Subject: Mini servo for helicopter tails

Hello,

We make small components for the model trade, with our own moulding, turning and gear-cutting lines. Several helicopter customers want a fast digital mini servo that moves the tail rotor's pitch under command of a gyro. Please design one for 20,000 a year at a works cost of €18 or less. Our tooth cutters start at module 0.3, and our mouldings place a feature within 0.055 mm at best.

It runs from the receiver's 4.8 V, or 6 V at most. At 4.8 V it should turn 60° in 0.053 s unloaded and stall at 0.23 N m, drawing about 6.6 W. It must hold a steady 0.7 kg pushrod load on a 10 mm arm. Travel is 60° each way, and a lost signal must not let it wreck its position sensor. Free play at the output should stay under 0.5°, or the tail hunts.

Keep it within 55 mm long over its mountings, 17 mm wide and 37 mm high with its output, and below 32 g without the arm.

It has to suit what our customers already own:
- Arms with a 25-tooth spline, 5.9 mm across, held by an M3 screw.
- Upright frames: four rubber grommets on 43.2 x 7.6 mm centres, with 4.4 mm necks for a 1.9 mm plate, pushed in from the ends. The plate's underside is 19.1 mm above the servo's floor.
- Flat frames: 3 mm screws, 43.4 mm apart and 11 mm above the floor, which varies by 1.5 mm either way.
- Receivers with the JR three-contact plug, 2.54 mm pitch, and 1,520 µs neutral pulses.

Both mounting patterns are centred on the body. Expect constant vibration, traces of fuel and oil, and 0 to 45 °C. It is flown in dry weather only. Model builders will want to open it and clean the works with a small screwdriver.

Regards,
Product management

---

**Speed and torque leave one ratio**

Turning 60° in 0.053 s means 189 rpm at the output. A coreless motor, 12 mm across and 15 mm long, runs at 20,000 rpm and stalls at 3 mN m on 4.8 V. The speed wants a ratio of about 106. The torque, with four gear pairs at 92 per cent each, wants 107. I take 39/9 x 39/9 x 33/15 x 31/12 = 106.7, which leaves no margin either way. An iron-cored motor is cheaper, but the gyro reverses the rotor all the time, and its heavier rotor would slow every reversal.

The structure must bear the stall at 6 V: 0.229 x 6/4.8 = 0.29 N m, or 29 N on a 10 mm arm. The steady load is 0.7 x 9.81 x 0.010 = 0.069 N m, 30 per cent of stall at 4.8 V. That draws about 0.41 A and heats the winding by 0.41² x 3.5 = 0.6 W.

**Folding the gears over the motor**

With every gear on its own axis in one line, the axes span 8.6 + 3 x 7.2 = 30.2 mm. Half an output wheel and half a motor bring that to 42.5 mm before any wall. The flat frame's screws leave only 43.4 - 3 = 40.4 mm between them.

Three pairs would save an axis. An equal split needs 9 and 43 teeth in each, and at module 0.4 the last wheel is then 17.6 mm across. If the last pair stays at 12 and 31, the others need 9 and 58, or 17.7 mm at module 0.3. Both exceed the 17 mm allowed for the whole servo.

So there are four pairs, folded back and forth between two fixed pins. The first and third gears share the middle pin, 8.6 mm from the output. The second gear turns on an end pin directly above the motor, 7.2 mm further on. Output and motor are then only 15.8 mm apart, and the body is 35.6 x 15 mm.

The end pin needs a foot where the motor pinion already stands. A moulded bridge, 5.7 mm across, covers the pinion and carries the pin. The second wheel is a cup with a 6.2 mm bore that hangs over this bridge. Its teeth thus sit below its bearing, so its pinion runs on past its mesh to give a bore 4 mm long.

**Teeth from 3 N to 46 N**

The first mesh carries 3.75 mN m / 1.35 mm = 2.8 N at 6 V, but runs fastest. Brass on moulded acetal is quiet there and cheap. The acetal teeth are thickened and the brass ones thinned. I estimate 33 MPa in the acetal at 6 V, still to be tested.

The last mesh carries 0.287 N m / 6.2 mm = 46 N over 2.1 mm of shared width. It gets module 0.4; the others use 0.3, the finest cutter available. The three loaded pinions are 42CrMo4, turned, broached, hobbed and hardened. The second and third wheels are the same steel at 30 HRC as sold, which saves hardening them. All three compound gears run greased on bought, ground 1.184 mm pins.

**An output that takes the pushrod's side pull**

The arm pulls beyond the upper bearing. With bearing centres 9.65 mm apart, 29 N at the shaft's tip puts 29 x 16.1/9.65 = 48 N on the upper one. The mesh adds up to 28 N, so 76 N at worst; the lower one sees about 41 N, and some 62 N when the motor stalls against a stop. Plain bushes would add play that the tail cannot spare. I use ball bearings of 6 x 10 x 2.5 and 4 x 7 x 2 mm, whose catalogue static ratings are roughly 200 N and 100 N.

Shaft and wheel are one piece of 420 stainless. The blank is metal injection moulded with its spline and lower socket; turning, hobbing and grinding finish the wheel and journals.

**Stops before the sensor's end**

A hardened pin under the output wheel meets two lugs on the deck at 80° each way, 20° beyond the commanded travel. The sensor turns through 220°, so the stops' 160° protects it. At stall on 6 V the pin presses with 0.287 N m / 4.14 mm = 69 N. This bends the lug's 2.0 x 2.4 mm root at about 60 MPa; moist glass-filled nylon breaks at roughly 100 MPa. The root's sharp corner uses up much of that, so it must be rounded. A hit at full speed is harder: its force has to be worked out from the rotor's inertia, and tested.

The sensor is a 9 mm potentiometer under the output. A magnet and sensor chip would not wear, but the cost aim decides for the potentiometer. A slit acetal coupler grips its shaft without play.

**A moulded case, and what it costs in free play**

Three sections of PA6-GF30 make the case: a middle with the gear deck, a gear cover and a bottom cover. A machined aluminium middle would hold the shafts closer, but at twice the density and with machining on every piece. The cost aim decides for moulding.

Moulding asks for 0.5° of draft, walls near 1 mm, and two slides for the side lugs' slots. The slots are 7.2 mm high, so they accept the frames' variation. The gear cover carries the forked flanges; their 2.4 mm mouths let the grommets in and keep them.

Shaft places that wander by 0.055 mm need room between the teeth. From the output back, this costs 0.222 + 0.134 + 0.086 + 0.036 = 0.48°. Pin bores and bearings add an estimated 0.33°, which makes about 0.8° in all with every shaft in its place. Shafts 0.055 mm too far apart open each pair by 2 x tan 20° x 0.055 = 0.040 mm, which makes about 1.4°. Too close, they take as much from the last two pairs' 0.024 and 0.030 mm, which can then bind.

**Current and wires**

The motor's tabs are soldered straight into the board, which saves two wires. Stall draws 6/3.5 = 1.7 A at 6 V, and a reversal from full speed twice that for milliseconds; tracks and transistors, not drawn here, must bear 3.4 A, and more if the motor is made faster. The controller's program, still to be written, has to cut a stalled motor back after a second. Three thin wires join the potentiometer, in loops long enough for board and motor to come straight out. A rubber grommet holds the lead in the end wall. No wire crosses a moving joint.

**Gears from above, electrics from below**

The output goes in first, with its stop pin, lower bearing and coupler. The first gear slides in sideways beneath its wheel. Then come the pins, the second and third gears, the upper bearing and the gear cover. From below follow the potentiometer with two screws, the board with its motor, the grommet and the bottom cover.

Four 1.6 x 20 mm screws clamp all three sections and reach 4.75 mm into the gear cover, where they form their own thread. For cleaning, those four come out and the cover lifts off its bearing. The motor is glued in, so replacing it is a workshop job.

**Check against the brief**

- Speed: missed, 0.0534 s at the motor's own unloaded speed. That leaves nothing for the gears' friction or for starting from rest. The motor needs a faster winding that still stalls at 3 mN m; how much faster is to be tested, and its stall will draw more than 6.6 W.
- Stall torque: 0.23 N m, if each pair reaches 92 per cent; to be tested.
- Stall power: 4.8²/3.5 = 6.58 W for the motor and 0.05 W for the electronics' 10 mA, about 6.6 W together: met on paper, but only by the present motor, which misses the speed.
- Steady load: 0.069 N m is 30 per cent of stall, so the motor can push it. Whether it can for good isn't shown; the motor's heat is to be tested.
- Travel: 60° each way inside stops at 80°, met.
- Sensor protection: the stops lie within the sensor's 110° each way, but protect it only if they survive a hit at full speed. The stops' impact strength is to be tested; if it falls short, the lugs must be steel.
- Free play: missed, about 0.8°, or 1.4° with shafts apart, against 0.5°. It is the price of moulded shaft seats. Bores and bearings take 0.33°, which leaves the teeth 0.5 - 0.33 = 0.17°. The first pair needs 0.036° of that, so the last three must come down from 0.44° to 0.13°. For this the seats in deck and gear cover must be machined in aluminium inserts and the gears of those three pairs matched by trial to mesh closer, with tolerances, mass and cost to be worked out. The last pair's share is then 0.222 x 0.13/0.44 = 0.07°, or 0.007 mm at its teeth; whether hobbed gears still turn freely with so little is to be tested.
- Size: 49.8 x 15 x 32.9 mm against 55 x 17 x 37 mm, met.
- Mass: estimated at 28 g against 32 g; to be weighed.
- Arm, grommets, flat-frame screws and plug: met, with 25 teeth at 5.9 mm and M3; 4.4 mm seats on 43.2 x 7.6 mm; 7.2 mm slots for 3 + 2 x 1.5 = 6 mm; and a JR plug. The grommets' collars and an upright rail share the 2.85 mm between the flanges and the side lugs, so a thicker rail must fit between the lugs. Please ask your customers for their rails' sizes.
- Neutral pulse: to be set in the controller's program, and tested.
- Supply up to 6 V: bearings hold the stall on paper, the stops only with rounded roots; the gear teeth are to be tested.
- Vibration, oil and 0 to 45 °C: to be tested. Shaft and seams have no seals.
- Opening with a small screwdriver: four cross-head screws, met.
- Works cost: not costed; to be worked out against €18 before release, with the changes below. Moulded case, potentiometer, acetal wheel and pre-hardened steel wheels serve it.

Some weak spots remain. With 0.06 mm of room between the first pair's teeth, an estimated 3 trains in 100 would have a tight spot, mostly at the acetal wheel when hot. A tail that sticks in flight can throw the helicopter at someone, so the first pair has half as much room again, 0.09 mm, which adds only 0.012° of play. It comes off the brass teeth, as the acetal ones need their thickness. This leaves the brass tips 0.07 mm wide; much more would make them too sharp. Some trains may still bind, how many is to be tested, and turning each by hand before closing finds only those that are tight when cold. Each finished servo is therefore also run through its travel at 45 °C until its motor has warmed the gears, and any that drags is kept back. The second gear can tip by about 0.2° on its pin. There is no fuse, and no holding torque without supply. The lead is only 70 mm long, so many models will need an extension.

The model that follows does not yet have the faster motor, the machined seats, the closer mesh of the last three pairs or the rounded lug roots. All four must be put right before any servo is sold. For the motor I first need your answer: may the stall draw more than 6.6 W?

design.py (build123d, millimetres) builds the pieces and their assembly, and ends with product, the parts list, where each made piece names the folder of its shop programs. Its other words: bodies: what moves as one, the first standing still; joins: how the copies of a body hold; joints: a tree, each at 0 in the pose drawn; couples: gears, screws, belts and cables; cables: drawn only; order: each copy with the way it comes from, and how far; show: about six seconds of the product at work; yearly: how many are made in a year; spec: the ratings, loads, sizes and flows of such a product; drives: what moves each axis; tools: tool points with their payload; tolerances: datums, sizes and fits that matter, by piece. Part 1 of 2:

FILE: design.py
"""Digital mini servo for a model helicopter's tail: coreless motor, four spur stages, splined output."""
from functools import cache
from math import acos, cos, hypot, pi, radians, sin, tan

from build123d import *


# ---- Case. Its three sections share one origin: the middle of the underside.
CASE_L, CASE_W, CASE_R = 35.6, 15, 0.9
SEAM_Z = 16.1  # upper seam
BASE_Z = 1.7
DRAFT = 0.5
WALL = 1.0
LEAD_IN = 0.3

# Side lugs of the middle case
LUG_X, LUG_T, LUG_Z, LUG_CHAMFER = 24.9, 2.0, 6.0, 1.0
LUG_STEP_X, LUG_STEP = 18.1, 0.15  # clear of the gear cover, their tops step up from the seam
LUG_SLOT_X, LUG_SLOT_W, LUG_SLOT_H = 21.7, 3.6, 7.2
LUG_SLOT_Z = (LUG_Z + SEAM_Z) / 2

# Forked flanges of the gear cover
FLANGE_X, FLANGE_Z, FLANGE_T, FLANGE_R = 24.6, 19.1, 1.9, 1.0
FORK_X, FORK_Y, FORK_D, FORK_MOUTH, FORK_R = 21.6, 3.8, 4.4, 2.4, 0.3

# Top of the gear cover: shoulder, raised plate with two ramps, label pad, round boss
SHOULDER_Z, SHOULDER_END_Z, SHOULDER_R = 27.8, 24.9, 0.4
SHOULDER_X = -9.7
SHOULDER_STEP = [(9.3, SHOULDER_Z), (9.8, 27.0)]
PLATE_W, PLATE_Z, PLATE_R = 13.0, 28.3, 0.2
PLATE_X, RAMP_FOOT_X, RAMP_FOOT_Z = (-13.5, 14.4), (-15.0, 16.9), 24.0
PAD_X, PAD_Z = (2.75, 11.45), 28.9
LABEL_L, LABEL_W, LABEL_T, LABEL_R, LABEL_PLAY = 7.6, 11.9, 0.15, 0.5, 0.3
LABEL_X = sum(PAD_X) / 2
BOSS_D, BOSS_Z, BOSS_HOLE = 12.1, 28.65, 6.3

# Case screws: thread-forming, with the No. 0 pan head of JCIS 10-70
SCREW_D, SCREW_PITCH, SCREW_L, SCREW_HEAD_D, SCREW_HEAD_H = 1.6, 0.35, 20, 2.8, 0.5
SCREW_X, SCREW_Y, SCREW_HOLE, SCREW_PILOT = 16.1, 5.85, 1.7, 1.3
SCREWS = [(i * SCREW_X, j * SCREW_Y) for i in (-1, 1) for j in (-1, 1)]
RELIEF_X, RELIEF_Z, RELIEF_R = (15.2, 15.6), 0.85, 1.5  # the bottom cover steps back at both ends, and round the screw heads

# ---- Gear train: (module, pinion teeth, wheel teeth), from the motor on
STAGE_1 = (0.3, 9, 39)
STAGE_2 = (0.3, 9, 39)
STAGE_3 = (0.3, 15, 33)
STAGE_4 = (0.4, 12, 31)
SHIFT = 0.5  # pinions are shifted out, wheels in
BACKLASH_2, BACKLASH_3, BACKLASH_4 = 0.025, 0.015, 0.012  # off each tooth of that stage; with the play of the bores, the output has about 0.8 degrees
SEAT_ZONE, SOCKET_BAND = 0.11, [-0.035, 0.035]  # tolerances: the position of the seats that set the gears' centres, and the pin sockets' size
ROOT_FILLET = 0.25  # of the module
PINION_THINNING, WHEEL_THICKENING = 0.125, 0.035  # stage 1: the brass teeth give room to the acetal ones, which bear 26 MPa at stall
MOTOR_PINION_D, SMALL_PINION_D, OUTPUT_WHEEL_D = 3.4, 3.5, 12.6  # topped: for a land on the tip, and to clear the walls


def centres(stage):
    return stage[0] * (stage[1] + stage[2]) / 2


def ratio(stage):
    return stage[2] / stage[1]


def tip_d(module, teeth, shift):
    return module * (teeth + 2 + 2 * shift)


OUTPUT_X = -6.1
MIDDLE_X = OUTPUT_X + centres(STAGE_4)
MOTOR_X = MIDDLE_X + centres(STAGE_1)  # the end pin stands over the motor
RATIO = ratio(STAGE_1) * ratio(STAGE_2) * ratio(STAGE_3) * ratio(STAGE_4)  # 107 to 1

# Coreless motor
MOTOR_D, MOTOR_L, MOTOR_Z, MOTOR_PLAY = 12, 15, 2.1, 0.06
MOTOR_SHAFT_D, MOTOR_NOSE_D, MOTOR_TAIL_D, MOTOR_BOSS_H = 1, 4, 3, 0.6
CAP_D, CAP_H = 10.4, 0.5  # its plastic brush cap stands on the board, and keeps the can clear of it
PEG_X, PEG_D, PEG_HOLE = -3.5, 1.0, 1.2  # a peg on the cap lets it onto the board one way round only
KNURL_TEETH, KNURL_D, KNURL_GROOVE = 10, 1.09, 0.2
TAB_Y, TAB_W, TAB_T, TAB_L, TAB_HOLE = 4.0, 1.0, 0.2, 1.1, 1.2
MOTOR_RPM, MOTOR_STALL, STAGE_EFFICIENCY = 20000, 0.003, 0.92  # at 4.8 V; N m
SUPPLY_VOLTS, MOTOR_OHMS = 4.8, 3.5
STALL_TORQUE = MOTOR_STALL * RATIO * STAGE_EFFICIENCY**4

# ---- Inside of the middle case
ROOM_L, ROOM_W, POST_R = 33.0, 12.5, 1.7
DECK_Z, DECK_T, DECK_PLAY = 17.9, 0.9, 0.06
BRIDGE_D, BRIDGE_BORE, BRIDGE_FLAT, BRIDGE_ROOF_Z, BRIDGE_TOP = 5.7, 4.16, 1.0, 19.75, 20.6
THRUST_D, THRUST_H, SEAT_TIE_W = 3.4, 0.2, 5
STOP_LUG_END, STOP_LUG_Y, STOP_LUG_W, STOP_LUG_H = 2.35, 4.8, 2.4, 2.0  # they end short of the first wheel's way in
CRADLE_X, CRADLE_Y, LEDGE_Y = 3.7, 4.2, 5.6

# Gears: heights of their undersides, and their widths
GEAR_GAP, GEAR_FLOAT = 0.4, 0.15  # between faces that pass each other, and along the pins
GEAR_1_Z, WHEEL_1_B, STUB_D = DECK_Z + THRUST_H, 1.25, 2.8
GATE_X, GATE_WELL_D, GATE_WELL_H = 3.2, 2, 0.4  # the first wheel's gate is sunk, so that its stub clears the second wheel
WHEEL_2_Z, WHEEL_2_B = GEAR_1_Z + WHEEL_1_B + GEAR_GAP, 1.0
PINION_1_B = WHEEL_2_B + 2 * GEAR_GAP
PINION_3_Z, PINION_3_B, SPIGOT_3_L, WHEEL_3_B = GEAR_1_Z + WHEEL_1_B + PINION_1_B, 2.5, 1.3, 1.2
WHEEL_3_Z = PINION_3_Z + PINION_3_B
CUP_D, CUP_BORE, CUP_DEPTH, CUP_H = 7.9, 6.2, 2.25, WHEEL_3_Z - GEAR_GAP - WHEEL_2_Z
SPIGOT_2_L, PINION_2_B = 1.35, 2.65  # this pinion runs on past its wheel: its long bore keeps the stepped gear square
PINION_2_Z = WHEEL_2_Z + CUP_H - SPIGOT_2_L
WHEEL_BORE, SPIGOT_D, GEAR_CHAMFER, BORE_CHAMFER = 3.5, 3.52, 0.15, 0.1  # knurled spigots, 0.02 tight
MOTOR_PINION_Z, MOTOR_PINION_B, MOTOR_PINION_BORE = DECK_Z, 1.6, 1.0  # the motor shaft's knurl cuts into this bore

# Gear pins: hardened and ground, greased like the teeth, and trapped between blind sockets
PIN_BORE = 1.2  # H7, sized by a round broach, as no reamer is this small
PIN_D = 1.184  # e5: a bore still runs free after hardening, and after its wheel is pressed on
PIN_SOCKET_D, PIN_FLOAT = 1.177, 0.2  # a push fit at both ends, formed by ground core pins
MIDDLE_PIN_Z, MIDDLE_PIN_L, END_PIN_Z, END_PIN_L = 16.2, 11, 20.55, 7
PIN_BOSS_D = 3.0
MIDDLE_BOSS_Z, END_BOSS_Z = WHEEL_3_Z + SPIGOT_3_L + GEAR_FLOAT, PINION_2_Z + SPIGOT_2_L + PINION_2_B + GEAR_FLOAT

# ---- Output gear; its heights count from the end of its foot
OUTPUT_Z, OUTPUT_H = 15.8, 17.1
WAIST_D, OUTPUT_WHEEL_B = 4.7, 2.25
OUTPUT_WHEEL_TOP = WHEEL_3_Z - GEAR_GAP - OUTPUT_Z
OUTPUT_WHEEL_Z = OUTPUT_WHEEL_TOP - OUTPUT_WHEEL_B
COLLAR_D, COLLAR_TOP, JOURNAL_TOP, NECK_D = 6.6, 9.4, 12.8, 5.1
SPLINE_TEETH, SPLINE_D, SPLINE_ROOT, SPLINE_Z = 25, 5.9, 5.3, 13.3  # 25T standard servo horn
SPLINE_LAND, SPLINE_GAP, SPLINE_TOP_D, SPLINE_CHAMFER = 0.16, 0.1, 4.7, 0.5
THREAD_D, THREAD_PITCH, COUNTERSINK_D = 3, 0.5, 3.7  # M3 horn screw
THREAD_L, TAP_DRILL_L = 6, 7.3
BLADE_L, BLADE_T, BLADE_H = 2.3, 1.2, 1.6  # socket of the coupler's blade
CRUSH, FLUTE_D, FLUTE_PITCH = 0.09, 0.24, 0.5  # the blade is fluted, and its lands crush so that it has no play
STOP_R, STOP_ANGLE, STOP_HOLE = 4.2, 80, 1.45  # the stop pin hangs under the wheel
STOP_D, STOP_L, STOP_HEAD_D, STOP_HEAD_H, STOP_EDGE = 1.5, 2.1, 2.2, 2.4, 0.2
TRAVEL, HORN_R = 60, 10  # commanded, each way; the pushrod's hole in a usual horn

# Ball bearings (bore, outside, width): MR106 and MR74
UPPER_BEARING, LOWER_BEARING = (6, 10, 2.5), (4, 7, 2)
UPPER_BEARING_Z = OUTPUT_Z + COLLAR_TOP
RING_T, RING_RELIEF = 0.45, 0.1
JOURNAL_D, FOOT_D = 6.003, 4.003  # k5: the inner rings are lightly pressed
END_FLOAT = 0.1  # the outer rings are a push fit, each against a shoulder, so that the cover lifts off

# ---- Inside of the gear cover
COVER_ROOM_L, COVER_ROOM_W, COVER_POST_R = 33.3, CASE_W - 2 * WALL, 1.55
SCALLOP_D, SCALLOP_TOP, PILOT_TOP, RIB_T = 13.2, 23.7, 23.4, 0.8
CORING_X, CORING_Y, CORING_D = -12.2, 3.9, 1.7

# Potentiometer, its two screws and its coupler
POT_W, POT_H, POT_Z, POT_PLAY = 9, 3.5, 11.8, 0.1  # POT_Z: its upper face
POT_BUSH_D, POT_BUSH_H, POT_SHAFT_D, POT_SHAFT_H, POT_FLAT = 5, 0.6, 2, 2.8, 0.5
POT_PIN_Y, POT_PIN_PITCH, POT_PIN_L = -3.2, 2.5, 1.0
POT_SCREW_X, POT_SCREW_L, POT_SCREW_HEAD_D, POT_BOSS_D, POT_RIB_Z = 6.3, 4, 5, 3.5, 9.6
POT_SCREWS = [OUTPUT_X - POT_SCREW_X, OUTPUT_X + POT_SCREW_X]
POT_NIP = 0.1  # the bosses end this short, so that the screws' heads clamp the potentiometer
COUPLER_D, COUPLER_H, COUPLER_DEPTH = 3.8, 3.1, 2.3
COUPLER_SLIT, COUPLER_GRIP = 0.5, 0.08  # its two jaws spring onto the flat with a push of about 3 N, so that the sensor has no play

# Board, pad, lead and plug
BOARD_T, BOARD_L, BOARD_W, BOARD_R = 0.8, 26.6, 12.1, 0.5
BOARD_Z = MOTOR_Z - BOARD_T
TONGUE_X, TONGUE_W, TAIL_HOLE = -14.75, 6.2, 3.4
LEAD_PAD_X, LEAD_PAD_PITCH, LEAD_HOLE = -13.6, 1.4, 0.8
POT_PADS = [(-7.2 - 1.5 * k, 4.8) for k in range(3)]
POT_WIRE_D, POT_WIRE_HOLE = 0.6, 0.5
FOAM_L, FOAM_W, FOAM_R, FOAM_T = 16, 8, 1, 0.7  # squeezed to 0.5
LIP_L, LIP_H, LIP_T, LIP_PLAY = 2.4, 0.7, 0.85, 0.06
TRAY_Z, TRAY_R, TRAY_END_X, TRAY_END_W = 0.8, 0.4, 14.9, 6.6
WIRE_D, WIRE_PITCH, LEAD_Z = 1.2, 1.27, 3.1
NOTCH_W, NOTCH_H, GROMMET_RIM = 5.4, 2.8, 0.8
GROMMET_X, GROMMET_NECK, GROMMET_SQUEEZE = -17.08, 1.25, 0.4  # astride the end wall; the bottom cover squeezes it onto the lead
PLUG_L, PLUG_W, PLUG_T, PLUG_PITCH = 14, 7.8, 2.6, 2.54  # JR servo plug
LEAD_TURN, PLUG_X = 6, -8

ON_FLOOR = (Align.CENTER, Align.CENTER, Align.MIN)
HANGING = (Align.CENTER, Align.CENTER, Align.MAX)


# ---------------------------------------------------------------- sketches
def polar(radius, angle):
    return radius * cos(angle), radius * sin(angle)


@cache
def gear_outline(module, teeth, shift, backlash, outside=None):
    """Involute teeth of 20 degrees with rounded roots, the first on +X."""
    pressure = radians(20)
    pitch_r = module * teeth / 2
    base_r, root_r = pitch_r * cos(pressure), pitch_r + module * (shift - 1.25)
    tip_r, foot_r = (outside or tip_d(module, teeth, shift)) / 2, max(base_r, root_r)
    thickness = module * (pi / 2 + 2 * shift * tan(pressure)) - backlash

    def half(r):
        roll = acos(min(1, base_r / r))
        return thickness / (2 * pitch_r) + tan(pressure) - pressure - tan(roll) + roll

    flank = [foot_r + (tip_r - foot_r) * t for t in (0, 0.1, 0.3, 0.6, 1)]
    with BuildSketch() as tooth:
        with BuildLine():
            for side in (-1, 1):
                for first in (0, 2):
                    ThreePointArc(*[polar(r, side * half(r)) for r in flank[first:first + 3]])
            ThreePointArc(*[polar(tip_r, side * half(tip_r)) for side in (-1, 0, 1)])
            Polyline(*[polar(r, side * half(foot_r)) for r, side in ((foot_r, -1), (0.9 * root_r, -1), (0.9 * root_r, 1), (foot_r, 1))])
        make_face()
    with BuildSketch() as outline:
        Circle(root_r)
        with PolarLocations(0, teeth):
            add(tooth.sketch)
        fillet([v for v in outline.vertices() if hypot(v.X, v.Y) < root_r + 0.001], ROOT_FILLET * module)
    return outline.sketch


def pinion_outline(stage, backlash, outside=None):
    return gear_outline(stage[0], stage[1], SHIFT, backlash, outside)


def wheel_outline(stage, backlash, outside=None):
    return gear_outline(stage[0], stage[2], -SHIFT, backlash, outside)


def spline_outline(grow=0.0):
    step, land, gap = 2 * pi / SPLINE_TEETH, SPLINE_LAND / SPLINE_D, SPLINE_GAP / SPLINE_ROOT
    corners = ((SPLINE_ROOT, gap - step / 2), (SPLINE_D, -land), (SPLINE_D, land), (SPLINE_ROOT, step / 2 - gap))
    with BuildSketch() as outline:
        Polygon(*[polar(d / 2 + grow, k * step + turn) for k in range(SPLINE_TEETH) for d, turn in corners], align=None)
    return outline.sketch


def corner_blocks(radius):
    """Four blocks that reach this far in from the case screws and fill the corners behind them."""
    with BuildSketch() as blocks:
        with GridLocations(2 * (SCREW_X + 5 - radius), 2 * (SCREW_Y + 5 - radius), 2, 2):
            RectangleRounded(10, 10, radius)
    return blocks.sketch


def room_outline(length, width, post_r):
    with BuildSketch() as outline:
        Rectangle(length, width)
        add(corner_blocks(post_r), mode=Mode.SUBTRACT)
    return outline.sketch


def lug_slots():
    with BuildSketch(Plane.XZ) as slots:
        with Locations((-LUG_SLOT_X, LUG_SLOT_Z), (LUG_SLOT_X, LUG_SLOT_Z)):
            SlotOverall(LUG_SLOT_H, LUG_SLOT_W, rotation=90)
    return slots.sketch


def flatted(diameter):
    """The potentiometer's D-shaft."""
    with BuildSketch() as section:
        Circle(diameter / 2)
        with Locations((diameter / 2, 0)):
            Rectangle(2 * POT_FLAT, diameter, mode=Mode.SUBTRACT)
    return section.sketch


def drafted(height):
    return height * tan(radians(DRAFT))


# ---------------------------------------------------------------- gear cover
@cache
def cover_skin():
    half = CASE_L / 2
    with BuildPart() as shoulder:
        with BuildSketch(Plane.XY.offset(FLANGE_Z)):
            RectangleRounded(CASE_L, CASE_W, CASE_R)
        extrude(amount=PAD_Z - FLANGE_Z, taper=DRAFT)
        with BuildSketch(Plane.XZ):
            Polygon((-half, FLANGE_Z), (half, FLANGE_Z), (half, SHOULDER_END_Z), *SHOULDER_STEP[::-1],
                    (SHOULDER_X, SHOULDER_Z), (-half, SHOULDER_END_Z), align=None)
        extrude(amount=CASE_W, both=True, mode=Mode.INTERSECT)
        fillet([e for e in shoulder.edges() if e.bounding_box().min.Z > FLANGE_Z + 1
                and (abs(e.center().Y) > 1 or abs(e.center().X) > half - 1)], SHOULDER_R)

    with BuildPart() as plate:
        with BuildSketch(Plane.XY.offset(RAMP_FOOT_Z)):
            Rectangle(CASE_L, PLATE_W)
        extrude(amount=PAD_Z - RAMP_FOOT_Z, taper=DRAFT)
        with BuildSketch(Plane.XZ):
            Polygon((RAMP_FOOT_X[0], RAMP_FOOT_Z), (RAMP_FOOT_X[1], RAMP_FOOT_Z), (PLATE_X[1], PLATE_Z), (PLATE_X[0], PLATE_Z), align=None)
        extrude(amount=CASE_W, both=True, mode=Mode.INTERSECT)
        fillet([e for e in plate.edges() if e.center().Z > RAMP_FOOT_Z + 1], PLATE_R)

    with BuildPart() as pad:
        with BuildSketch(Plane.XY.offset(RAMP_FOOT_Z)):
            with Locations((LABEL_X, 0)):
                Rectangle(PAD_X[1] - PAD_X[0] + 2 * drafted(PAD_Z - RAMP_FOOT_Z), PLATE_W)
        extrude(amount=PAD_Z - RAMP_FOOT_Z, taper=DRAFT)
        fillet(pad.faces().sort_by(Axis.Z)[-1].edges(), PLATE_R / 2)
        with BuildSketch(Plane.XY.offset(PAD_Z)):
            with Locations((LABEL_X, 0)):
                RectangleRounded(LABEL_L + LABEL_PLAY, LABEL_W + LABEL_PLAY, LABEL_R)
        extrude(amount=-LABEL_T, mode=Mode.SUBTRACT)

    with BuildPart() as flanges:
        with BuildSketch(Plane.XY.offset(FLANGE_Z)):
            RectangleRounded(2 * FLANGE_X, CASE_W, FLANGE_R)
        extrude(amount=FLANGE_T, taper=DRAFT)
        with BuildSketch(Plane.XY.offset(FLANGE_Z)) as forks:
            with GridLocations(2 * FORK_X, 2 * FORK_Y, 2, 2):
                Circle(FORK_D / 2)
            with GridLocations(2 * FLANGE_X, 2 * FORK_Y, 2, 2):
                Rectangle(2 * (FLANGE_X - FORK_X), FORK_MOUTH)
            fillet([v for v in forks.vertices() if FORK_X + 1 < abs(v.X) < FLANGE_X], 2 * FORK_R)
        extrude(amount=FLANGE_T, mode=Mode.SUBTRACT)
        fillet([e for e in flanges.edges() if abs(e.center().X) > FLANGE_X - 0.1 and e.bounding_box().size.Z > 1
                and abs(e.center().Y) < FORK_Y + FORK_MOUTH], FORK_R)

    with BuildPart() as skin:
        with BuildSketch(Plane.XY.offset(SEAM_Z)):
            RectangleRounded(CASE_L, CASE_W, CASE_R)
        extrude(amount=FLANGE_Z - SEAM_Z)
        add([shoulder.part, plate.part, pad.part, flanges.part])
        with Locations((OUTPUT_X, 0, PLATE_Z)):
            Cylinder(BOSS_D / 2, BOSS_Z - PLATE_Z, align=ON_FLOOR)
        fillet(skin.faces().filter_by(lambda f: abs(f.center().Z - BOSS_Z) < 0.01).edges(), PLATE_R / 2)
    return skin.part


@cache
def cover_room():
    """All that is hollow in the gear cover"""
    _, seat_d, seat_h = UPPER_BEARING
    seat_z = UPPER_BEARING_Z + END_FLOAT
    half, roof = COVER_ROOM_L / 2, PLATE_Z - WALL
    with BuildPart() as room:
        # the walls and the roof follow the skin
        extrude(Plane.XY.offset(SEAM_Z) * room_outline(COVER_ROOM_L, COVER_ROOM_W, COVER_POST_R), roof - SEAM_Z, dir=(0, 0, 1), taper=DRAFT)
        with BuildSketch(Plane.XZ):
            Polygon((-half, SEAM_Z), (half, SEAM_Z), (half, SHOULDER_END_Z - 0.8 * WALL),
                    *[(x - WALL / 2, z - WALL) for x, z in SHOULDER_STEP[::-1]],
                    (SHOULDER_X, SHOULDER_Z - WALL), (-half, SHOULDER_END_Z - 0.8 * WALL), align=None)
        extrude(amount=CASE_W, both=True, mode=Mode.INTERSECT)
        with BuildSketch(Plane.XZ):
            Polygon((OUTPUT_X, RAMP_FOOT_Z), (PLATE_X[1], RAMP_FOOT_Z), (PLATE_X[1], roof - 1.4 * WALL),
                    (PLATE_X[1] - 0.8 * WALL, roof), (OUTPUT_X, roof), align=None)
        extrude(amount=PLATE_W / 2 - WALL, both=True)
        # the side walls give way to the output wheel
        with Locations((OUTPUT_X, 0, SEAM_Z)):
            Cone(SCALLOP_D / 2, SCALLOP_D / 2 - drafted(SCALLOP_TOP - SEAM_Z), SCALLOP_TOP - SEAM_Z, align=ON_FLOOR)
        # bearing boss, tied to both walls
        with BuildSketch(Plane.XY.offset(seat_z)):
            with Locations((OUTPUT_X, 0)):
                Circle(seat_d / 2 + WALL)
                Rectangle(seat_d * 0.7, CASE_W)
        extrude(amount=seat_h, mode=Mode.SUBTRACT)
        # pin bosses, each tied by a rib
        pins = ((MIDDLE_X, MIDDLE_BOSS_Z, MIDDLE_PIN_Z + MIDDLE_PIN_L), (MOTOR_X, END_BOSS_Z, END_PIN_Z + END_PIN_L))
        for x, boss_z, _ in pins:
            with Locations((x, 0, boss_z)):
                Cylinder(PIN_BOSS_D / 2, roof - boss_z, align=ON_FLOOR, mode=Mode.SUBTRACT)
            with Locations(((OUTPUT_X + x) / 2, 0, boss_z + LEAD_IN)):
                Box(x - OUTPUT_X, RIB_T, seat_h, align=ON_FLOOR, mode=Mode.SUBTRACT)
        for x, boss_z, pin_top in pins:
            with Locations((x, 0, boss_z)):
                Cylinder(PIN_SOCKET_D / 2, pin_top + PIN_FLOAT - boss_z, align=ON_FLOOR)
                Cone(PIN_SOCKET_D / 2 + LEAD_IN / 2, PIN_SOCKET_D / 2, LEAD_IN, align=ON_FLOOR)
        # bearing seat, whose shoulder meets the outer ring only, and the shaft's hole
        with Locations((OUTPUT_X, 0, seat_z)):
            Cylinder(seat_d / 2, seat_h, align=ON_FLOOR)
            Cone(seat_d / 2 + 0.1, seat_d / 2, LEAD_IN, align=ON_FLOOR)
            Cylinder(seat_d / 2 - 1.5 * RING_T, seat_h + RING_RELIEF, align=ON_FLOOR)
            Cylinder(BOSS_HOLE / 2, BOSS_Z - seat_z, align=ON_FLOOR)
        # the corners behind the bearing boss are cored out
        with Locations((CORING_X, CORING_Y, roof), (CORING_X, -CORING_Y, roof)):
            Cylinder(CORING_D / 2, roof - SCALLOP_TOP, align=HANGING)
        # pilot holes of the case screws
        with Locations(*[(x, y, SEAM_Z) for x, y in SCREWS]):
            Cone(SCREW_PILOT / 2 + drafted(3), SCREW_PILOT / 2 - drafted(PILOT_TOP - SEAM_Z - 3), PILOT_TOP - SEAM_Z, align=ON_FLOOR)
            Cone(SCREW_HOLE / 2, SCREW_PILOT / 2, LEAD_IN, align=ON_FLOOR)
    return room.part


def make_gear_cover():
    with BuildPart() as cover:
        add(cover_skin())
        add(cover_room(), mode=Mode.SUBTRACT)
    return cover.part


# ---------------------------------------------------------------- middle case
@cache
def case_skin():
    height = SEAM_Z - BASE_Z
    with BuildPart() as lugs:
        with BuildSketch(Plane.XY.offset(SEAM_Z + LUG_STEP)):
            with GridLocations(0, CASE_W - LUG_T - drafted(height) / 2, 1, 2):
                Rectangle(2 * LUG_X, LUG_T + drafted(height) / 2)
        extrude(amount=LUG_Z - SEAM_Z - LUG_STEP, taper=DRAFT)
        chamfer([e for e in lugs.edges().filter_by(Axis.Y)], LUG_CHAMFER)
        with Locations((0, 0, SEAM_Z)):
            Box(2 * LUG_STEP_X, 2 * CASE_W, LUG_STEP, align=ON_FLOOR, mode=Mode.SUBTRACT)
        extrude(lug_slots(), CASE_W, both=True, mode=Mode.SUBTRACT)

    # the gear deck rises into the gear cover, and locates it
    with BuildPart() as deck:
        outline = room_outline(COVER_ROOM_L - 2 * DECK_PLAY, COVER_ROOM_W - 2 * DECK_PLAY, COVER_POST_R + DECK_PLAY)
        extrude(Plane.XY.offset(SEAM_Z) * outline, DECK_Z - SEAM_Z, dir=(0, 0, 1), taper=DRAFT)
        chamfer(deck.faces().sort_by(Axis.Z)[-1].edges(), LEAD_IN)

    # the bridge carries the end pin over the motor's pinion, and is open toward the first wheel
    with BuildPart() as bridge:
        with BuildSketch(Plane.XY.offset(DECK_Z)):
            with Locations((MOTOR_X, 0)):
                Circle(BRIDGE_D / 2)
            with Locations((MOTOR_X - BRIDGE_FLAT, 0)):
                Rectangle(BRIDGE_D, BRIDGE_D, align=(Align.MAX, Align.CENTER), mode=Mode.SUBTRACT)
        extrude(amount=BRIDGE_TOP - DECK_Z)
        with Locations((MOTOR_X, 0, BRIDGE_ROOF_Z)):
            Cylinder(PIN_BOSS_D / 2, PINION_2_Z - BRIDGE_ROOF_Z, align=ON_FLOOR)

    stop_x = polar(STOP_R, radians(180 - STOP_ANGLE))[0] + STOP_HEAD_D / 2
    with BuildPart() as skin:
        with BuildSketch(Plane.XY.offset(SEAM_Z)):
            RectangleRounded(CASE_L, CASE_W, CASE_R)
        extrude(amount=-height, taper=DRAFT)
        add([lugs.part, deck.part, bridge.part])
        # the two lugs that end the stop pin's arc, and the first gear's thrust boss
        with Locations((OUTPUT_X + stop_x, STOP_LUG_Y, DECK_Z), (OUTPUT_X + stop_x, -STOP_LUG_Y, DECK_Z)):
            Box(STOP_LUG_END - stop_x, STOP_LUG_W, STOP_LUG_H, align=(Align.MIN, Align.CENTER, Align.MIN))
        with Locations((MIDDLE_X, 0, DECK_Z)):
            Cylinder(THRUST_D / 2, THRUST_H, align=ON_FLOOR)
    return skin.part


@cache
def case_room():
    """All that is hollow in the middle case, seen from below"""
    under_deck, ledge = DECK_Z - DECK_T, SEAM_Z - WALL
    pot_rib = (POT_W + POT_PLAY + RIB_T) / 2 + 0.1
    pocket_r = (MOTOR_D + MOTOR_PLAY) / 2
    with BuildPart() as screw_boss:  # flat toward the potentiometer, and placed about its axis
        boss_h = under_deck - POT_Z + POT_H - POT_NIP
        with Locations((-POT_SCREW_X, 0, under_deck)):
            Cone(POT_BOSS_D / 2, POT_BOSS_D / 2 + drafted(boss_h), boss_h, align=HANGING)
        with Locations(Location((-pot_rib + (RIB_T + 0.2) / 2, 0, under_deck), (0, DRAFT, 0))):
            Box(POT_BOSS_D, 2 * POT_BOSS_D, 3 * boss_h, align=(Align.MIN, Align.CENTER, Align.CENTER), mode=Mode.SUBTRACT)

    with BuildPart() as ribs:
        # board ledges, and the motor's cradle with its lead-in
        with BuildSketch(Plane.XY.offset(under_deck)):
            with Locations((OUTPUT_X, 0)):
                with GridLocations(2 * pot_rib, 2 * LEDGE_Y + 2, 2, 2):
                    Rectangle(RIB_T + 0.2, 2 + 2 * drafted(MOTOR_L))
            with Locations((MOTOR_X - CRADLE_X, 0)):
                with GridLocations(0, 2 * CRADLE_Y + 3, 1, 2):
                    Rectangle(RIB_T + 0.3, 3)
            with Locations((ROOM_L / 2, 0)):
                Rectangle(3, RIB_T + 0.3)
        extrude(amount=MOTOR_Z - under_deck, taper=DRAFT)
        with Locations((MOTOR_X, 0, MOTOR_Z)):
            Cone(pocket_r + drafted(MOTOR_L) + LEAD_IN, pocket_r, 3 * LEAD_IN, align=ON_FLOOR, mode=Mode.SUBTRACT)
        # two cross ribs key the potentiometer; a ring and a web seat it
        with BuildSketch(Plane.XY.offset(under_deck)):
            with Locations((OUTPUT_X, 0)):
                with GridLocations(2 * pot_rib, 0, 2, 1):
                    Rectangle(RIB_T + 0.2, CASE_W)
        extrude(amount=POT_RIB_Z - under_deck, taper=DRAFT)
        with BuildSketch(Plane.XY.offset(under_deck)):
            with Locations((OUTPUT_X, 0)):
                Rectangle(2 * pot_rib, RIB_T + 0.1)
        extrude(amount=POT_Z - under_deck, taper=DRAFT)
        with Locations((OUTPUT_X, 0, POT_Z)):
            ring_r = POT_BUSH_D / 2 + DECK_T
            Cone(ring_r, ring_r + drafted(under_deck - POT_Z), under_deck - POT_Z, align=ON_FLOOR)
        with Locations((OUTPUT_X, 0, 0)):
            with PolarLocations(0, len(POT_SCREWS)):
                add(screw_boss.part)
        # the lower bearing's boss, tied to the cross ribs
        with BuildSketch(Plane.XY.offset(under_deck)):
            with Locations((OUTPUT_X, 0)):
                Circle(LOWER_BEARING[1] / 2 + WALL)
                Rectangle(2 * pot_rib, SEAT_TIE_W)
        extrude(amount=OUTPUT_Z - WALL - under_deck)
        with Locations((MIDDLE_X, 0, under_deck)):
            Cylinder(PIN_BOSS_D / 2, under_deck - MIDDLE_PIN_Z + RIB_T, align=HANGING)

    with BuildPart() as room:
        extrude(Plane.XY.offset(BASE_Z) * room_outline(ROOM_L, ROOM_W, POST_R), ledge - BASE_Z, dir=(0, 0, 1), taper=DRAFT)
        upper = room_outline(COVER_ROOM_L - 2 * WALL, COVER_ROOM_W - 2 * WALL, COVER_POST_R + WALL)
        extrude(Plane.XY.offset(ledge) * upper, under_deck - ledge, dir=(0, 0, 1))
        add(ribs.part, mode=Mode.SUBTRACT)
        # motor pocket, and the pinion's room under the bridge
        motor_top = MOTOR_Z + MOTOR_L
        with Locations((MOTOR_X, 0, motor_top)):
            Cone(pocket_r + drafted(MOTOR_L), pocket_r, MOTOR_L, align=HANGING)
            Cone(BRIDGE_BORE / 2, BRIDGE_BORE / 2 - 0.12, BRIDGE_ROOF_Z - motor_top, align=ON_FLOOR)
        # seat of the potentiometer's bush, which runs on as the coupler's room
        with Locations((OUTPUT_X, 0, POT_Z)):
            bush_r = (POT_BUSH_D + POT_PLAY) / 2
            Cone(bush_r, bush_r - drafted(OUTPUT_Z - POT_Z), OUTPUT_Z - RING_RELIEF - POT_Z, align=ON_FLOOR)
            Cone(bush_r + LEAD_IN / 2, bush_r - drafted(LEAD_IN) * 2, LEAD_IN, align=ON_FLOOR)
        with Locations(*[(x, 0, POT_Z - POT_H) for x in POT_SCREWS]):
            Cone(SCREW_PILOT / 2 + drafted(2), SCREW_PILOT / 2 - drafted(POT_SCREW_L - 1), POT_SCREW_L + 1, align=ON_FLOOR)
        # notch for the lead's grommet
        with BuildSketch(Plane.YZ.offset(-CASE_L / 2)):
            with Locations((0, BASE_Z)):
                Rectangle(NOTCH_W, NOTCH_H, align=(Align.CENTER, Align.MIN))
        extrude(amount=2)
    return room.part


def screw_ways():
    """The case screws' holes widen upward with the wall"""
    with BuildPart() as ways:
        with Locations(*[(x, y, BASE_Z) for x, y in SCREWS]):
            Cone(SCREW_HOLE / 2, SCREW_HOLE / 2 + drafted(SEAM_Z - BASE_Z), SEAM_Z - BASE_Z, align=ON_FLOOR)
    return ways.part


def deck_seat():
    """Seat of the lower bearing; its shoulder meets the outer ring only"""
    seat_r = LOWER_BEARING[1] / 2
    with BuildPart() as seat:
        with Locations((OUTPUT_X, 0, DECK_Z)):
            Cylinder(seat_r, DECK_Z - OUTPUT_Z, align=HANGING)
            Cone(seat_r, seat_r + 0.1, LEAD_IN, align=HANGING)
            Cylinder(seat_r - 1.5 * RING_T, DECK_Z - OUTPUT_Z + RING_RELIEF, align=HANGING)
    return seat.part


def make_middle_case():
    with BuildPart() as case:
        add(case_skin())
        add(case_room(), mode=Mode.SUBTRACT)
        add(screw_ways(), mode=Mode.SUBTRACT)
        add(deck_seat(), mode=Mode.SUBTRACT)
        # sockets of the two gear pins
        for x, floor, mouth in ((MIDDLE_X, MIDDLE_PIN_Z, GEAR_1_Z), (MOTOR_X, END_PIN_Z, PINION_2_Z)):
            with Locations((x, 0, mouth)):
                Cylinder(PIN_SOCKET_D / 2, mouth - floor, align=HANGING, mode=Mode.SUBTRACT)
                Cone(PIN_SOCKET_D / 2, PIN_SOCKET_D / 2 + 0.1, 0.2, align=HANGING, mode=Mode.SUBTRACT)
    return case.part


# ---------------------------------------------------------------- bottom cover
def make_bottom_cover():
    """Alike at both ends, so that it fits either way round."""
    shrunk, lip_x = drafted(SEAM_Z - BASE_Z), SCREW_X - POST_R - LIP_PLAY
    with BuildPart() as cover:
        with BuildSketch():
            RectangleRounded(CASE_L - 2 * shrunk, CASE_W - 2 * shrunk, CASE_R - shrunk)
        extrude(amount=BASE_Z)
        # the board lies in a tray, which runs on under the lead's solder joints
        with BuildSketch(Plane.XY.offset(TRAY_Z)) as tray:
            RectangleRounded(2 * (lip_x - LIP_T), ROOM_W, 2 * TRAY_R)
            RectangleRounded(2 * TRAY_END_X, TRAY_END_W, 2 * TRAY_R)
            fillet([v for v in tray.vertices() if abs(abs(v.Y) - TRAY_END_W / 2) < 0.01 and abs(v.X) < lip_x - LIP_T + 0.01], TRAY_R)
        extrude(amount=BASE_Z - TRAY_Z, mode=Mode.SUBTRACT)
        fillet([e for e in cover.edges() if abs(e.center().Z - TRAY_Z) < 0.01 and e.bounding_box().size.Z < 0.01], TRAY_R)
        # four lips locate it between the case's walls and posts
        with BuildSketch(Plane.XY.offset(BASE_Z)):
            with GridLocations(2 * lip_x - LIP_T, ROOM_W - 2 * LIP_PLAY - LIP_L, 2, 2):
                Rectangle(LIP_T, LIP_L)
        extrude(amount=LIP_H)
        chamfer([e for e in cover.edges().group_by(Axis.Z)[-1]
                 if abs(e.center().X) > lip_x - 0.01 or abs(e.center().Y) > (ROOM_W - LIP_L / 2) / 2], LEAD_IN)
        # reliefs at the ends and round the screw heads
        with BuildSketch(Plane.XZ):
            Polygon((RELIEF_X[0], 0), (CASE_L, 0), (CASE_L, RELIEF_Z), (RELIEF_X[1], RELIEF_Z), align=None)
            mirror(about=Plane.YZ)
        extrude(amount=CASE_W, both=True, mode=Mode.SUBTRACT)
        with Locations(*SCREWS):
            Cylinder(RELIEF_R, RELIEF_Z, align=ON_FLOOR, mode=Mode.SUBTRACT)
            Cylinder(SCREW_HOLE / 2, BASE_Z, align=ON_FLOOR, mode=Mode.SUBTRACT)
    return cover.part


# ---------------------------------------------------------------- output
def output_profile():
    """(radius, height) of the turned faces, from the top down, without the wheel."""
    journal_r, foot_r, foot_l = JOURNAL_D / 2, FOOT_D / 2, LOWER_BEARING[2]
    return [(SPLINE_TOP_D / 2, OUTPUT_H), (journal_r, OUTPUT_H - SPLINE_CHAMFER), (journal_r, SPLINE_Z),
            (NECK_D / 2, SPLINE_Z), (NECK_D / 2, JOURNAL_TOP), (journal_r - 0.1, JOURNAL_TOP), (journal_r, JOURNAL_TOP - 0.1),
            (journal_r, COLLAR_TOP), (COLLAR_D / 2, COLLAR_TOP), (COLLAR_D / 2, OUTPUT_WHEEL_Z),
            (WAIST_D / 2, OUTPUT_WHEEL_Z), (WAIST_D / 2, foot_l), (foot_r, foot_l), (foot_r, GEAR_CHAMFER), (foot_r - GEAR_CHAMFER, 0)]


def output_spline(start):
    """The serrations from this height up, with the draft of their mould."""
    with BuildPart() as spline:
        loft([Plane.XY.offset(z) * spline_outline(drafted(SPLINE_Z + 2 - z)) for z in (start, OUTPUT_H)], ruled=True)
    return spline.part


def output_socket():
    """Keyed socket for the coupler's blade, with its lead-in"""
    with BuildPart() as socket:
        with BuildSketch():
            SlotOverall(BLADE_L + 2 * GEAR_CHAMFER, BLADE_T + 2 * GEAR_CHAMFER)
        extrude(amount=GEAR_CHAMFER, taper=45)
        with BuildSketch():
            SlotOverall(BLADE_L, BLADE_T)
        extrude(amount=BLADE_H + 0.2)
    return socket.part


def make_output_gear():
    # The blank is metal injection moulded for its spline, which is finer than the shop's hobs
    with BuildPart() as gear:
        add(output_spline(SPLINE_Z))
        Cylinder(COLLAR_D / 2, SPLINE_Z, align=ON_FLOOR)
        with BuildSketch(Plane.XZ):
            Polygon((0, OUTPUT_H), (0, 0), *output_profile()[::-1], align=None)
        revolve(axis=Axis.Z, mode=Mode.INTERSECT)
        # the hobbed wheel, the coupler's socket and the stop pin's hole
        extrude(Plane.XY.offset(OUTPUT_WHEEL_Z) * wheel_outline(STAGE_4, BACKLASH_4, OUTPUT_WHEEL_D), OUTPUT_WHEEL_B, dir=(0, 0, 1))
        add(output_socket(), mode=Mode.SUBTRACT)
        with Locations((-STOP_R, 0, OUTPUT_WHEEL_Z)):
            Cylinder(STOP_HOLE / 2, OUTPUT_WHEEL_B, align=ON_FLOOR, mode=Mode.SUBTRACT)
        # M3 for the horn's screw
        with Locations((0, 0, OUTPUT_H)):
            Cylinder(THREAD_D / 2, THREAD_L, align=HANGING, mode=Mode.SUBTRACT)
            Cylinder((THREAD_D - THREAD_PITCH) / 2, TAP_DRILL_L, align=HANGING, mode=Mode.SUBTRACT)
            Cone(0, COUNTERSINK_D / 2, COUNTERSINK_D / 2, align=HANGING, mode=Mode.SUBTRACT)
    return gear.part


def make_stop_pin():
    """Its knurled shank points to -z"""
    with BuildPart() as pin:
        Cylinder(STOP_HEAD_D / 2, STOP_HEAD_H, align=ON_FLOOR)
        Cylinder(STOP_D / 2, STOP_L, align=HANGING)
        chamfer(pin.faces().sort_by(Axis.Z)[0].edges(), STOP_EDGE / 2)
        fillet(pin.faces().sort_by(Axis.Z)[-1].edges(), STOP_EDGE)
    return pin.part


def make_coupler():
    """Its blade is pressed into the output gear up to the shoulder; the potentiometer's flatted shaft slides into its jaws"""
    with BuildPart() as coupler:
        Cylinder(COUPLER_D / 2, COUPLER_H, align=ON_FLOOR)
        with BuildSketch(Plane.XY.offset(COUPLER_H)):
            SlotOverall(BLADE_L + CRUSH, BLADE_T + CRUSH)
        extrude(amount=BLADE_H)
        chamfer(coupler.faces().sort_by(Axis.Z)[-1].edges(), GEAR_CHAMFER)
        with BuildSketch(Plane.XY.offset(COUPLER_H)):
            with GridLocations(FLUTE_PITCH, BLADE_T + CRUSH, 3, 2):
                Circle(FLUTE_D / 2)
        extrude(amount=BLADE_H, mode=Mode.SUBTRACT)
        extrude(flatted(POT_SHAFT_D - COUPLER_GRIP), COUPLER_DEPTH, dir=(0, 0, 1), mode=Mode.SUBTRACT)
        Box(COUPLER_SLIT, 2 * COUPLER_D, COUPLER_DEPTH, align=ON_FLOOR, mode=Mode.SUBTRACT)
        Cone(POT_SHAFT_D / 2 + GEAR_CHAMFER, POT_SHAFT_D / 2 - POT_FLAT, POT_FLAT + GEAR_CHAMFER, align=ON_FLOOR, mode=Mode.SUBTRACT)
    return coupler.part


# ---------------------------------------------------------------- reduction gears
def pin_bore(length):
    """A pinion's running bore, chamfered at both ends."""
    r = PIN_BORE / 2
    with BuildPart() as bore:
        Cylinder(r, length, align=ON_FLOOR)
        Cone(r + BORE_CHAMFER, r, BORE_CHAMFER, align=ON_FLOOR)
        with Locations((0, 0, length)):
            Cone(r, r + BORE_CHAMFER, BORE_CHAMFER, align=HANGING)
    return bore.part


def make_motor_pinion():
    with BuildPart() as pinion:
        extrude(pinion_outline(STAGE_1, PINION_THINNING, MOTOR_PINION_D), MOTOR_PINION_B, dir=(0, 0, 1))
        Cylinder(MOTOR_PINION_BORE / 2, MOTOR_PINION_B, align=ON_FLOOR, mode=Mode.SUBTRACT)
        Cone(MOTOR_PINION_BORE / 2 + 0.1, MOTOR_PINION_BORE / 2, 0.1, align=ON_FLOOR, mode=Mode.SUBTRACT)
    return pinion.part


def make_first_pinion():
    """Its teeth run on as stubs, which key it in the first wheel."""
    with BuildPart() as pinion:
        Cylinder(SMALL_PINION_D / 2, WHEEL_1_B + PINION_1_B, align=ON_FLOOR)
        with BuildSketch():
            Circle(SMALL_PINION_D)
            Circle(STUB_D / 2, mode=Mode.SUBTRACT)
        extrude(amount=WHEEL_1_B, mode=Mode.SUBTRACT)
        extrude(pinion_outline(STAGE_2, BACKLASH_2, SMALL_PINION_D + 0.1), WHEEL_1_B + PINION_1_B, dir=(0, 0, 1), mode=Mode.INTERSECT)
        add(pin_bore(WHEEL_1_B + PINION_1_B), mode=Mode.SUBTRACT)
    return pinion.part


def gate_well():
    with BuildPart() as well:
        with Locations((GATE_X, 0, WHEEL_1_B)):
            Cone((GATE_WELL_D - GATE_WELL_H) / 2, GATE_WELL_D / 2, GATE_WELL_H, align=HANGING)
    return well.part


def make_first_wheel():
    with BuildPart() as wheel:
        extrude(wheel_outline(STAGE_1, -WHEEL_THICKENING), WHEEL_1_B, dir=(0, 0, 1))
        extrude(pinion_outline(STAGE_2, BACKLASH_2, STUB_D - 0.04), WHEEL_1_B, dir=(0, 0, 1), mode=Mode.SUBTRACT)
        add(gate_well(), mode=Mode.SUBTRACT)
    return wheel.part


def make_second_wheel():
    """The stepped gear: its cup covers the bridge."""
    with BuildPart() as wheel:
        extrude(wheel_outline(STAGE_2, BACKLASH_2), WHEEL_2_B, dir=(0, 0, 1))
        Cylinder(CUP_D / 2, CUP_H, align=ON_FLOOR)
        chamfer(wheel.faces().sort_by(Axis.Z)[-1].edges(), GEAR_CHAMFER)
        Cylinder(CUP_BORE / 2, CUP_DEPTH, align=ON_FLOOR, mode=Mode.SUBTRACT)
        Cylinder(WHEEL_BORE / 2, CUP_H, align=ON_FLOOR, mode=Mode.SUBTRACT)
        with Locations((0, 0, CUP_H)):
            Cone(WHEEL_BORE / 2, WHEEL_BORE / 2 + GEAR_CHAMFER, GEAR_CHAMFER, align=HANGING, mode=Mode.SUBTRACT)
    return wheel.part


def make_second_pinion():
    with BuildPart() as pinion:
        Cylinder(SPIGOT_D / 2, SPIGOT_2_L, align=ON_FLOOR)
        chamfer(pinion.faces().sort_by(Axis.Z)[0].edges(), GEAR_CHAMFER)
        extrude(Plane.XY.offset(SPIGOT_2_L) * pinion_outline(STAGE_3, BACKLASH_3), PINION_2_B, dir=(0, 0, 1))
        add(pin_bore(SPIGOT_2_L + PINION_2_B), mode=Mode.SUBTRACT)
    return pinion.part


def make_third_wheel():
    with BuildPart() as wheel:
        extrude(wheel_outline(STAGE_3, BACKLASH_3), WHEEL_3_B, dir=(0, 0, 1))
        Cylinder(WHEEL_BORE / 2, WHEEL_3_B, align=ON_FLOOR, mode=Mode.SUBTRACT)
        Cone(WHEEL_BORE / 2 + GEAR_CHAMFER, WHEEL_BORE / 2, GEAR_CHAMFER, align=ON_FLOOR, mode=Mode.SUBTRACT)
    return wheel.part


def make_third_pinion():
    with BuildPart() as pinion:
        extrude(pinion_outline(STAGE_4, BACKLASH_4), PINION_3_B, dir=(0, 0, 1))
        Cylinder(SPIGOT_D / 2, PINION_3_B + SPIGOT_3_L, align=ON_FLOOR)
        chamfer(pinion.faces().sort_by(Axis.Z)[-1].edges(), GEAR_CHAMFER)
        add(pin_bore(PINION_3_B + SPIGOT_3_L), mode=Mode.SUBTRACT)
    return pinion.part


# ---------------------------------------------------------------- board, pad, grommet, label
def board_outline():
    with BuildSketch() as outline:
        Rectangle(BOARD_L, BOARD_W)
        Rectangle(-TONGUE_X, TONGUE_W, align=(Align.MAX, Align.CENTER))
        fillet(outline.vertices(), BOARD_R)
    return outline.sketch


def make_board():
    """Bare control board"""
    with BuildPart() as board:
        extrude(board_outline(), BOARD_T, dir=(0, 0, 1))
        with BuildSketch():
            with Locations((MOTOR_X, 0)):
                Circle(TAIL_HOLE / 2)
                with GridLocations(0, 2 * TAB_Y, 1, 2):
                    Circle(TAB_HOLE / 2)
                with Locations((PEG_X, 0)):
                    Circle(PEG_HOLE / 2)
            with Locations((LEAD_PAD_X, 0)):
                with GridLocations(0, LEAD_PAD_PITCH, 1, 3):
                    Circle(LEAD_HOLE / 2)
            with Locations(*POT_PADS):
                Circle(POT_WIRE_HOLE / 2)
        extrude(amount=BOARD_T, mode=Mode.SUBTRACT)
    return board.part


def make_insulating_pad():
    """Self-adhesive foam that presses the board against its ledges"""
    with BuildPart() as pad:
        with BuildSketch():
            RectangleRounded(FOAM_L, FOAM_W, FOAM_R)
        extrude(amount=FOAM_T)
    return pad.part


def make_grommet():
    """Grips the flat lead, between the case's notch and the bottom cover"""
    with BuildPart() as grommet:
        with BuildSketch(Plane.YZ) as rim:
            Rectangle(NOTCH_W + 2 * GROMMET_RIM - 0.2, NOTCH_H + GROMMET_SQUEEZE + GROMMET_RIM, align=(Align.CENTER, Align.MIN))
            fillet(rim.vertices().group_by(Axis.Y)[-1], GROMMET_RIM)
        extrude(amount=GROMMET_NECK / 2 + GROMMET_RIM, both=True)
        Box(GROMMET_NECK, 2 * NOTCH_W, 2 * NOTCH_H, align=ON_FLOOR, mode=Mode.SUBTRACT)
        with BuildSketch(Plane.YZ):
            Rectangle(NOTCH_W, NOTCH_H + GROMMET_SQUEEZE, align=(Align.CENTER, Align.MIN))
        extrude(amount=GROMMET_NECK / 2, both=True)
        extrude(lead_section(), NOTCH_W, both=True, mode=Mode.SUBTRACT)
    return grommet.part


def lead_section():
    with BuildSketch(Plane.YZ) as section:
        with Locations((0, LEAD_Z - BASE_Z)):
            SlotOverall(2 * WIRE_PITCH + WIRE_D, WIRE_D)
    return section.sketch


def make_label():
    """Metallised self-adhesive film, without its print."""
    with BuildPart() as label:
        with BuildSketch():
            RectangleRounded(LABEL_L, LABEL_W, LABEL_R)
        extrude(amount=LABEL_T)
    return label.part


# ---------------------------------------------------------------- bought parts
def make_motor():
    """The can, and the two insulated terminals that come out through the brush cap; the origin is on the cap's face."""
    with BuildPart() as motor:
        with Locations((0, 0, CAP_H)):
            Cylinder(MOTOR_D / 2, MOTOR_L - CAP_H, align=ON_FLOOR)
            fillet(motor.faces().sort_by(Axis.Z)[-1].edges(), 0.4)
            Cylinder(MOTOR_NOSE_D / 2, MOTOR_L - CAP_H + MOTOR_BOSS_H, align=ON_FLOOR)
            with GridLocations(0, 2 * TAB_Y, 1, 2):
                Box(TAB_W, TAB_T, CAP_H + TAB_L, align=HANGING)
        chamfer(motor.edges().filter_by(Axis.Y).group_by(Axis.Z)[0], TAB_T)
        with Locations((0, 0, 1)):
            Cylinder(MOTOR_SHAFT_D / 2 + 0.02, MOTOR_L, align=ON_FLOOR, mode=Mode.SUBTRACT)
    return motor.part

def make_motor_brush_cap():
    with BuildPart() as cap:
        Cylinder(CAP_D / 2, CAP_H, align=ON_FLOOR)
        Cylinder(MOTOR_TAIL_D / 2, MOTOR_BOSS_H, align=HANGING)
        with Locations((PEG_X, 0, 0)):
            Cylinder(PEG_D / 2, MOTOR_BOSS_H, align=HANGING)
        with GridLocations(0, 2 * TAB_Y, 1, 2):
            Box(TAB_W, TAB_T, CAP_H, align=ON_FLOOR, mode=Mode.SUBTRACT)
    return cap.part


def make_motor_shaft():
    with BuildPart() as shaft:
        with Locations((0, 0, 1)):
            Cylinder(MOTOR_SHAFT_D / 2, MOTOR_PINION_Z - MOTOR_Z - 1, align=ON_FLOOR)
        with BuildSketch(Plane.XY.offset(MOTOR_PINION_Z - MOTOR_Z)):
            Circle(KNURL_D / 2)
            with PolarLocations(KNURL_D / 2, KNURL_TEETH):
                Circle(KNURL_GROOVE / 2, mode=Mode.SUBTRACT)
        extrude(amount=MOTOR_PINION_B)
    return shaft.part


def make_potentiometer():
    with BuildPart() as pot:
        with BuildSketch():
            RectangleRounded(POT_W, POT_W, 0.6)
        extrude(amount=-POT_H)
        Cylinder(POT_BUSH_D / 2, POT_BUSH_H, align=ON_FLOOR)
        with Locations((0, POT_PIN_Y, -POT_H)):
            with GridLocations(POT_PIN_PITCH, 0, 3, 1):
                Box(0.8, 0.3, POT_PIN_L, align=HANGING)
        with Locations((0, 0, 1 - POT_H)):
            Cylinder(POT_SHAFT_D / 2 + 0.02, 2 * POT_H, align=ON_FLOOR, mode=Mode.SUBTRACT)
    return pot.part


def make_potentiometer_shaft():
    with BuildPart() as shaft:
        extrude(flatted(POT_SHAFT_D), POT_SHAFT_H, dir=(0, 0, 1))
        chamfer(shaft.faces().sort_by(Axis.Z)[-1].edges(), GEAR_CHAMFER)
        with Locations((0, 0, 1 - POT_H)):
            Cylinder(POT_SHAFT_D / 2, POT_H - 1 + POT_BUSH_H, align=ON_FLOOR)
    return shaft.part


def make_inner_ring(bearing):
    bore, _, width = bearing
    with BuildPart() as ring:
        Cylinder(bore / 2 + RING_T, width, align=ON_FLOOR)
        Cylinder(bore / 2, width, align=ON_FLOOR, mode=Mode.SUBTRACT)
        chamfer(ring.edges().filter_by(GeomType.CIRCLE).group_by(SortBy.RADIUS)[0], 0.1)
    return ring.part


def make_outer_ring(bearing):
    """With the room of the balls and their cage."""
    bore, outside, width = bearing
    with BuildPart() as ring:
        Cylinder(outside / 2, width, align=ON_FLOOR)
        chamfer(ring.edges().filter_by(GeomType.CIRCLE), 0.1)
        Cylinder(bore / 2 + RING_T + 0.03, width, align=ON_FLOOR, mode=Mode.SUBTRACT)
        with Locations((0, 0, 0), (0, 0, width)):
            Cylinder(outside / 2 - RING_T, 0.4, mode=Mode.SUBTRACT)
    return ring.part


def make_pin(length):
    with BuildPart() as pin:
        Cylinder(PIN_D / 2, length, align=ON_FLOOR)
        chamfer(pin.edges().filter_by(GeomType.CIRCLE), PIN_D / 10)
    return pin.part


def make_screw(length, head_d):
    with BuildPart() as screw:
        Cylinder(SCREW_HEAD_D / 2, SCREW_HEAD_H, align=ON_FLOOR)
        fillet(screw.faces().sort_by(Axis.Z)[-1].edges(), 0.25)
        Cylinder(head_d / 2, SCREW_HEAD_H / 2, align=ON_FLOOR)
        Cylinder(SCREW_D / 2, length, align=HANGING)
        chamfer(screw.faces().sort_by(Axis.Z)[0].edges(), 0.25)
        with BuildSketch(Plane.XY.offset(SCREW_HEAD_H)):
            Rectangle(1.6, 0.4)
            Rectangle(0.4, 1.6)
        extrude(amount=-0.35, mode=Mode.SUBTRACT)
    return screw.part


def make_plug():
    """Two bevelled edges key it; the lead enters at x = 0."""
    with BuildPart() as plug:
        Box(PLUG_L, PLUG_W, PLUG_T, align=(Align.MAX, Align.CENTER, Align.MIN))
        chamfer(plug.edges().filter_by(Axis.X).group_by(Axis.Z)[-1], 0.6)
        with BuildSketch(Plane.YZ.offset(-PLUG_L)):
            with Locations((0, PLUG_T / 2)):
                with GridLocations(PLUG_PITCH, 0, 3, 1):
                    Rectangle(1, 1)
        extrude(amount=6, mode=Mode.SUBTRACT)
        with Locations((-PLUG_L / 2 + 1, 0, PLUG_T)):
            with GridLocations(0, PLUG_PITCH, 1, 3):
                Box(3, 1.4, 0.5, align=HANGING, mode=Mode.SUBTRACT)
    return plug.part


if __name__ == "__main__":
    case_screw, pot_screw = make_screw(SCREW_L, SCREW_HEAD_D), make_screw(POT_SCREW_L, POT_SCREW_HEAD_D)
    assembly = Compound(children=[
        Location((0, 0, 0)) * make_middle_case(),  # Middle case-1
        Location((0, 0, 0)) * make_gear_cover(),  # Gear cover-1
        Location((0, 0, 0)) * make_bottom_cover(),  # Bottom cover-1
        *[Location((x, y, RELIEF_Z), (180, 0, 0)) * case_screw for x, y in SCREWS],  # Case screw
        Location((LABEL_X, 0, PAD_Z - LABEL_T)) * make_label(),  # Label-1
        Location((OUTPUT_X, 0, OUTPUT_Z)) * make_output_gear(),  # Output gear-1
        Location((OUTPUT_X - STOP_R, 0, OUTPUT_Z + OUTPUT_WHEEL_Z), (180, 0, 0)) * make_stop_pin(),  # Stop pin-1
        Location((OUTPUT_X, 0, UPPER_BEARING_Z)) * make_inner_ring(UPPER_BEARING),  # Upper bearing inner ring-1
        Location((OUTPUT_X, 0, UPPER_BEARING_Z)) * make_outer_ring(UPPER_BEARING),  # Upper bearing outer ring-1
        Location((OUTPUT_X, 0, OUTPUT_Z)) * make_inner_ring(LOWER_BEARING),  # Lower bearing inner ring-1
        Location((OUTPUT_X, 0, OUTPUT_Z)) * make_outer_ring(LOWER_BEARING),  # Lower bearing outer ring-1
        Location((MIDDLE_X, 0, MIDDLE_PIN_Z)) * make_pin(MIDDLE_PIN_L),  # Middle pin-1
        Location((MOTOR_X, 0, END_PIN_Z)) * make_pin(END_PIN_L),  # End pin-1
        Location((MIDDLE_X, 0, PINION_3_Z), (0, 0, 180 / STAGE_4[1])) * make_third_pinion(),  # Third pinion-1
        Location((MIDDLE_X, 0, WHEEL_3_Z)) * make_third_wheel(),  # Third wheel-1
        Location((MOTOR_X, 0, PINION_2_Z)) * make_second_pinion(),  # Second pinion-1
        Location((MOTOR_X, 0, WHEEL_2_Z)) * make_second_wheel(),  # Second wheel-1
        Location((MIDDLE_X, 0, GEAR_1_Z)) * make_first_pinion(),  # First pinion-1
        Location((MIDDLE_X, 0, GEAR_1_Z)) * make_first_wheel(),  # First wheel-1
        Location((MOTOR_X, 0, MOTOR_PINION_Z)) * make_motor_pinion(),  # Motor pinion-1
        Location((MOTOR_X, 0, MOTOR_Z)) * make_motor(),  # Motor-1
        Location((MOTOR_X, 0, MOTOR_Z)) * make_motor_brush_cap(),  # Motor brush cap-1
        Location((MOTOR_X, 0, MOTOR_Z)) * make_motor_shaft(),  # Motor shaft-1
        Location((OUTPUT_X, 0, OUTPUT_Z - COUPLER_H)) * make_coupler(),  # Coupler-1
        Location((OUTPUT_X, 0, POT_Z)) * make_potentiometer(),  # Potentiometer-1
        Location((OUTPUT_X, 0, POT_Z)) * make_potentiometer_shaft(),  # Potentiometer shaft-1
        *[Location((x, 0, POT_Z - POT_H), (180, 0, 0)) * pot_screw for x in POT_SCREWS],  # Potentiometer screw
        Location((0, 0, BOARD_Z)) * make_board(),  # Board-1
        Location((0, 0, TRAY_Z)) * make_insulating_pad(),  # Insulating pad-1
        Location((GROMMET_X, 0, BASE_Z)) * make_grommet(),  # Grommet-1
        Location((PLUG_X, 4 * LEAD_TURN, 0)) * make_plug(),  # Plug-1
    ])
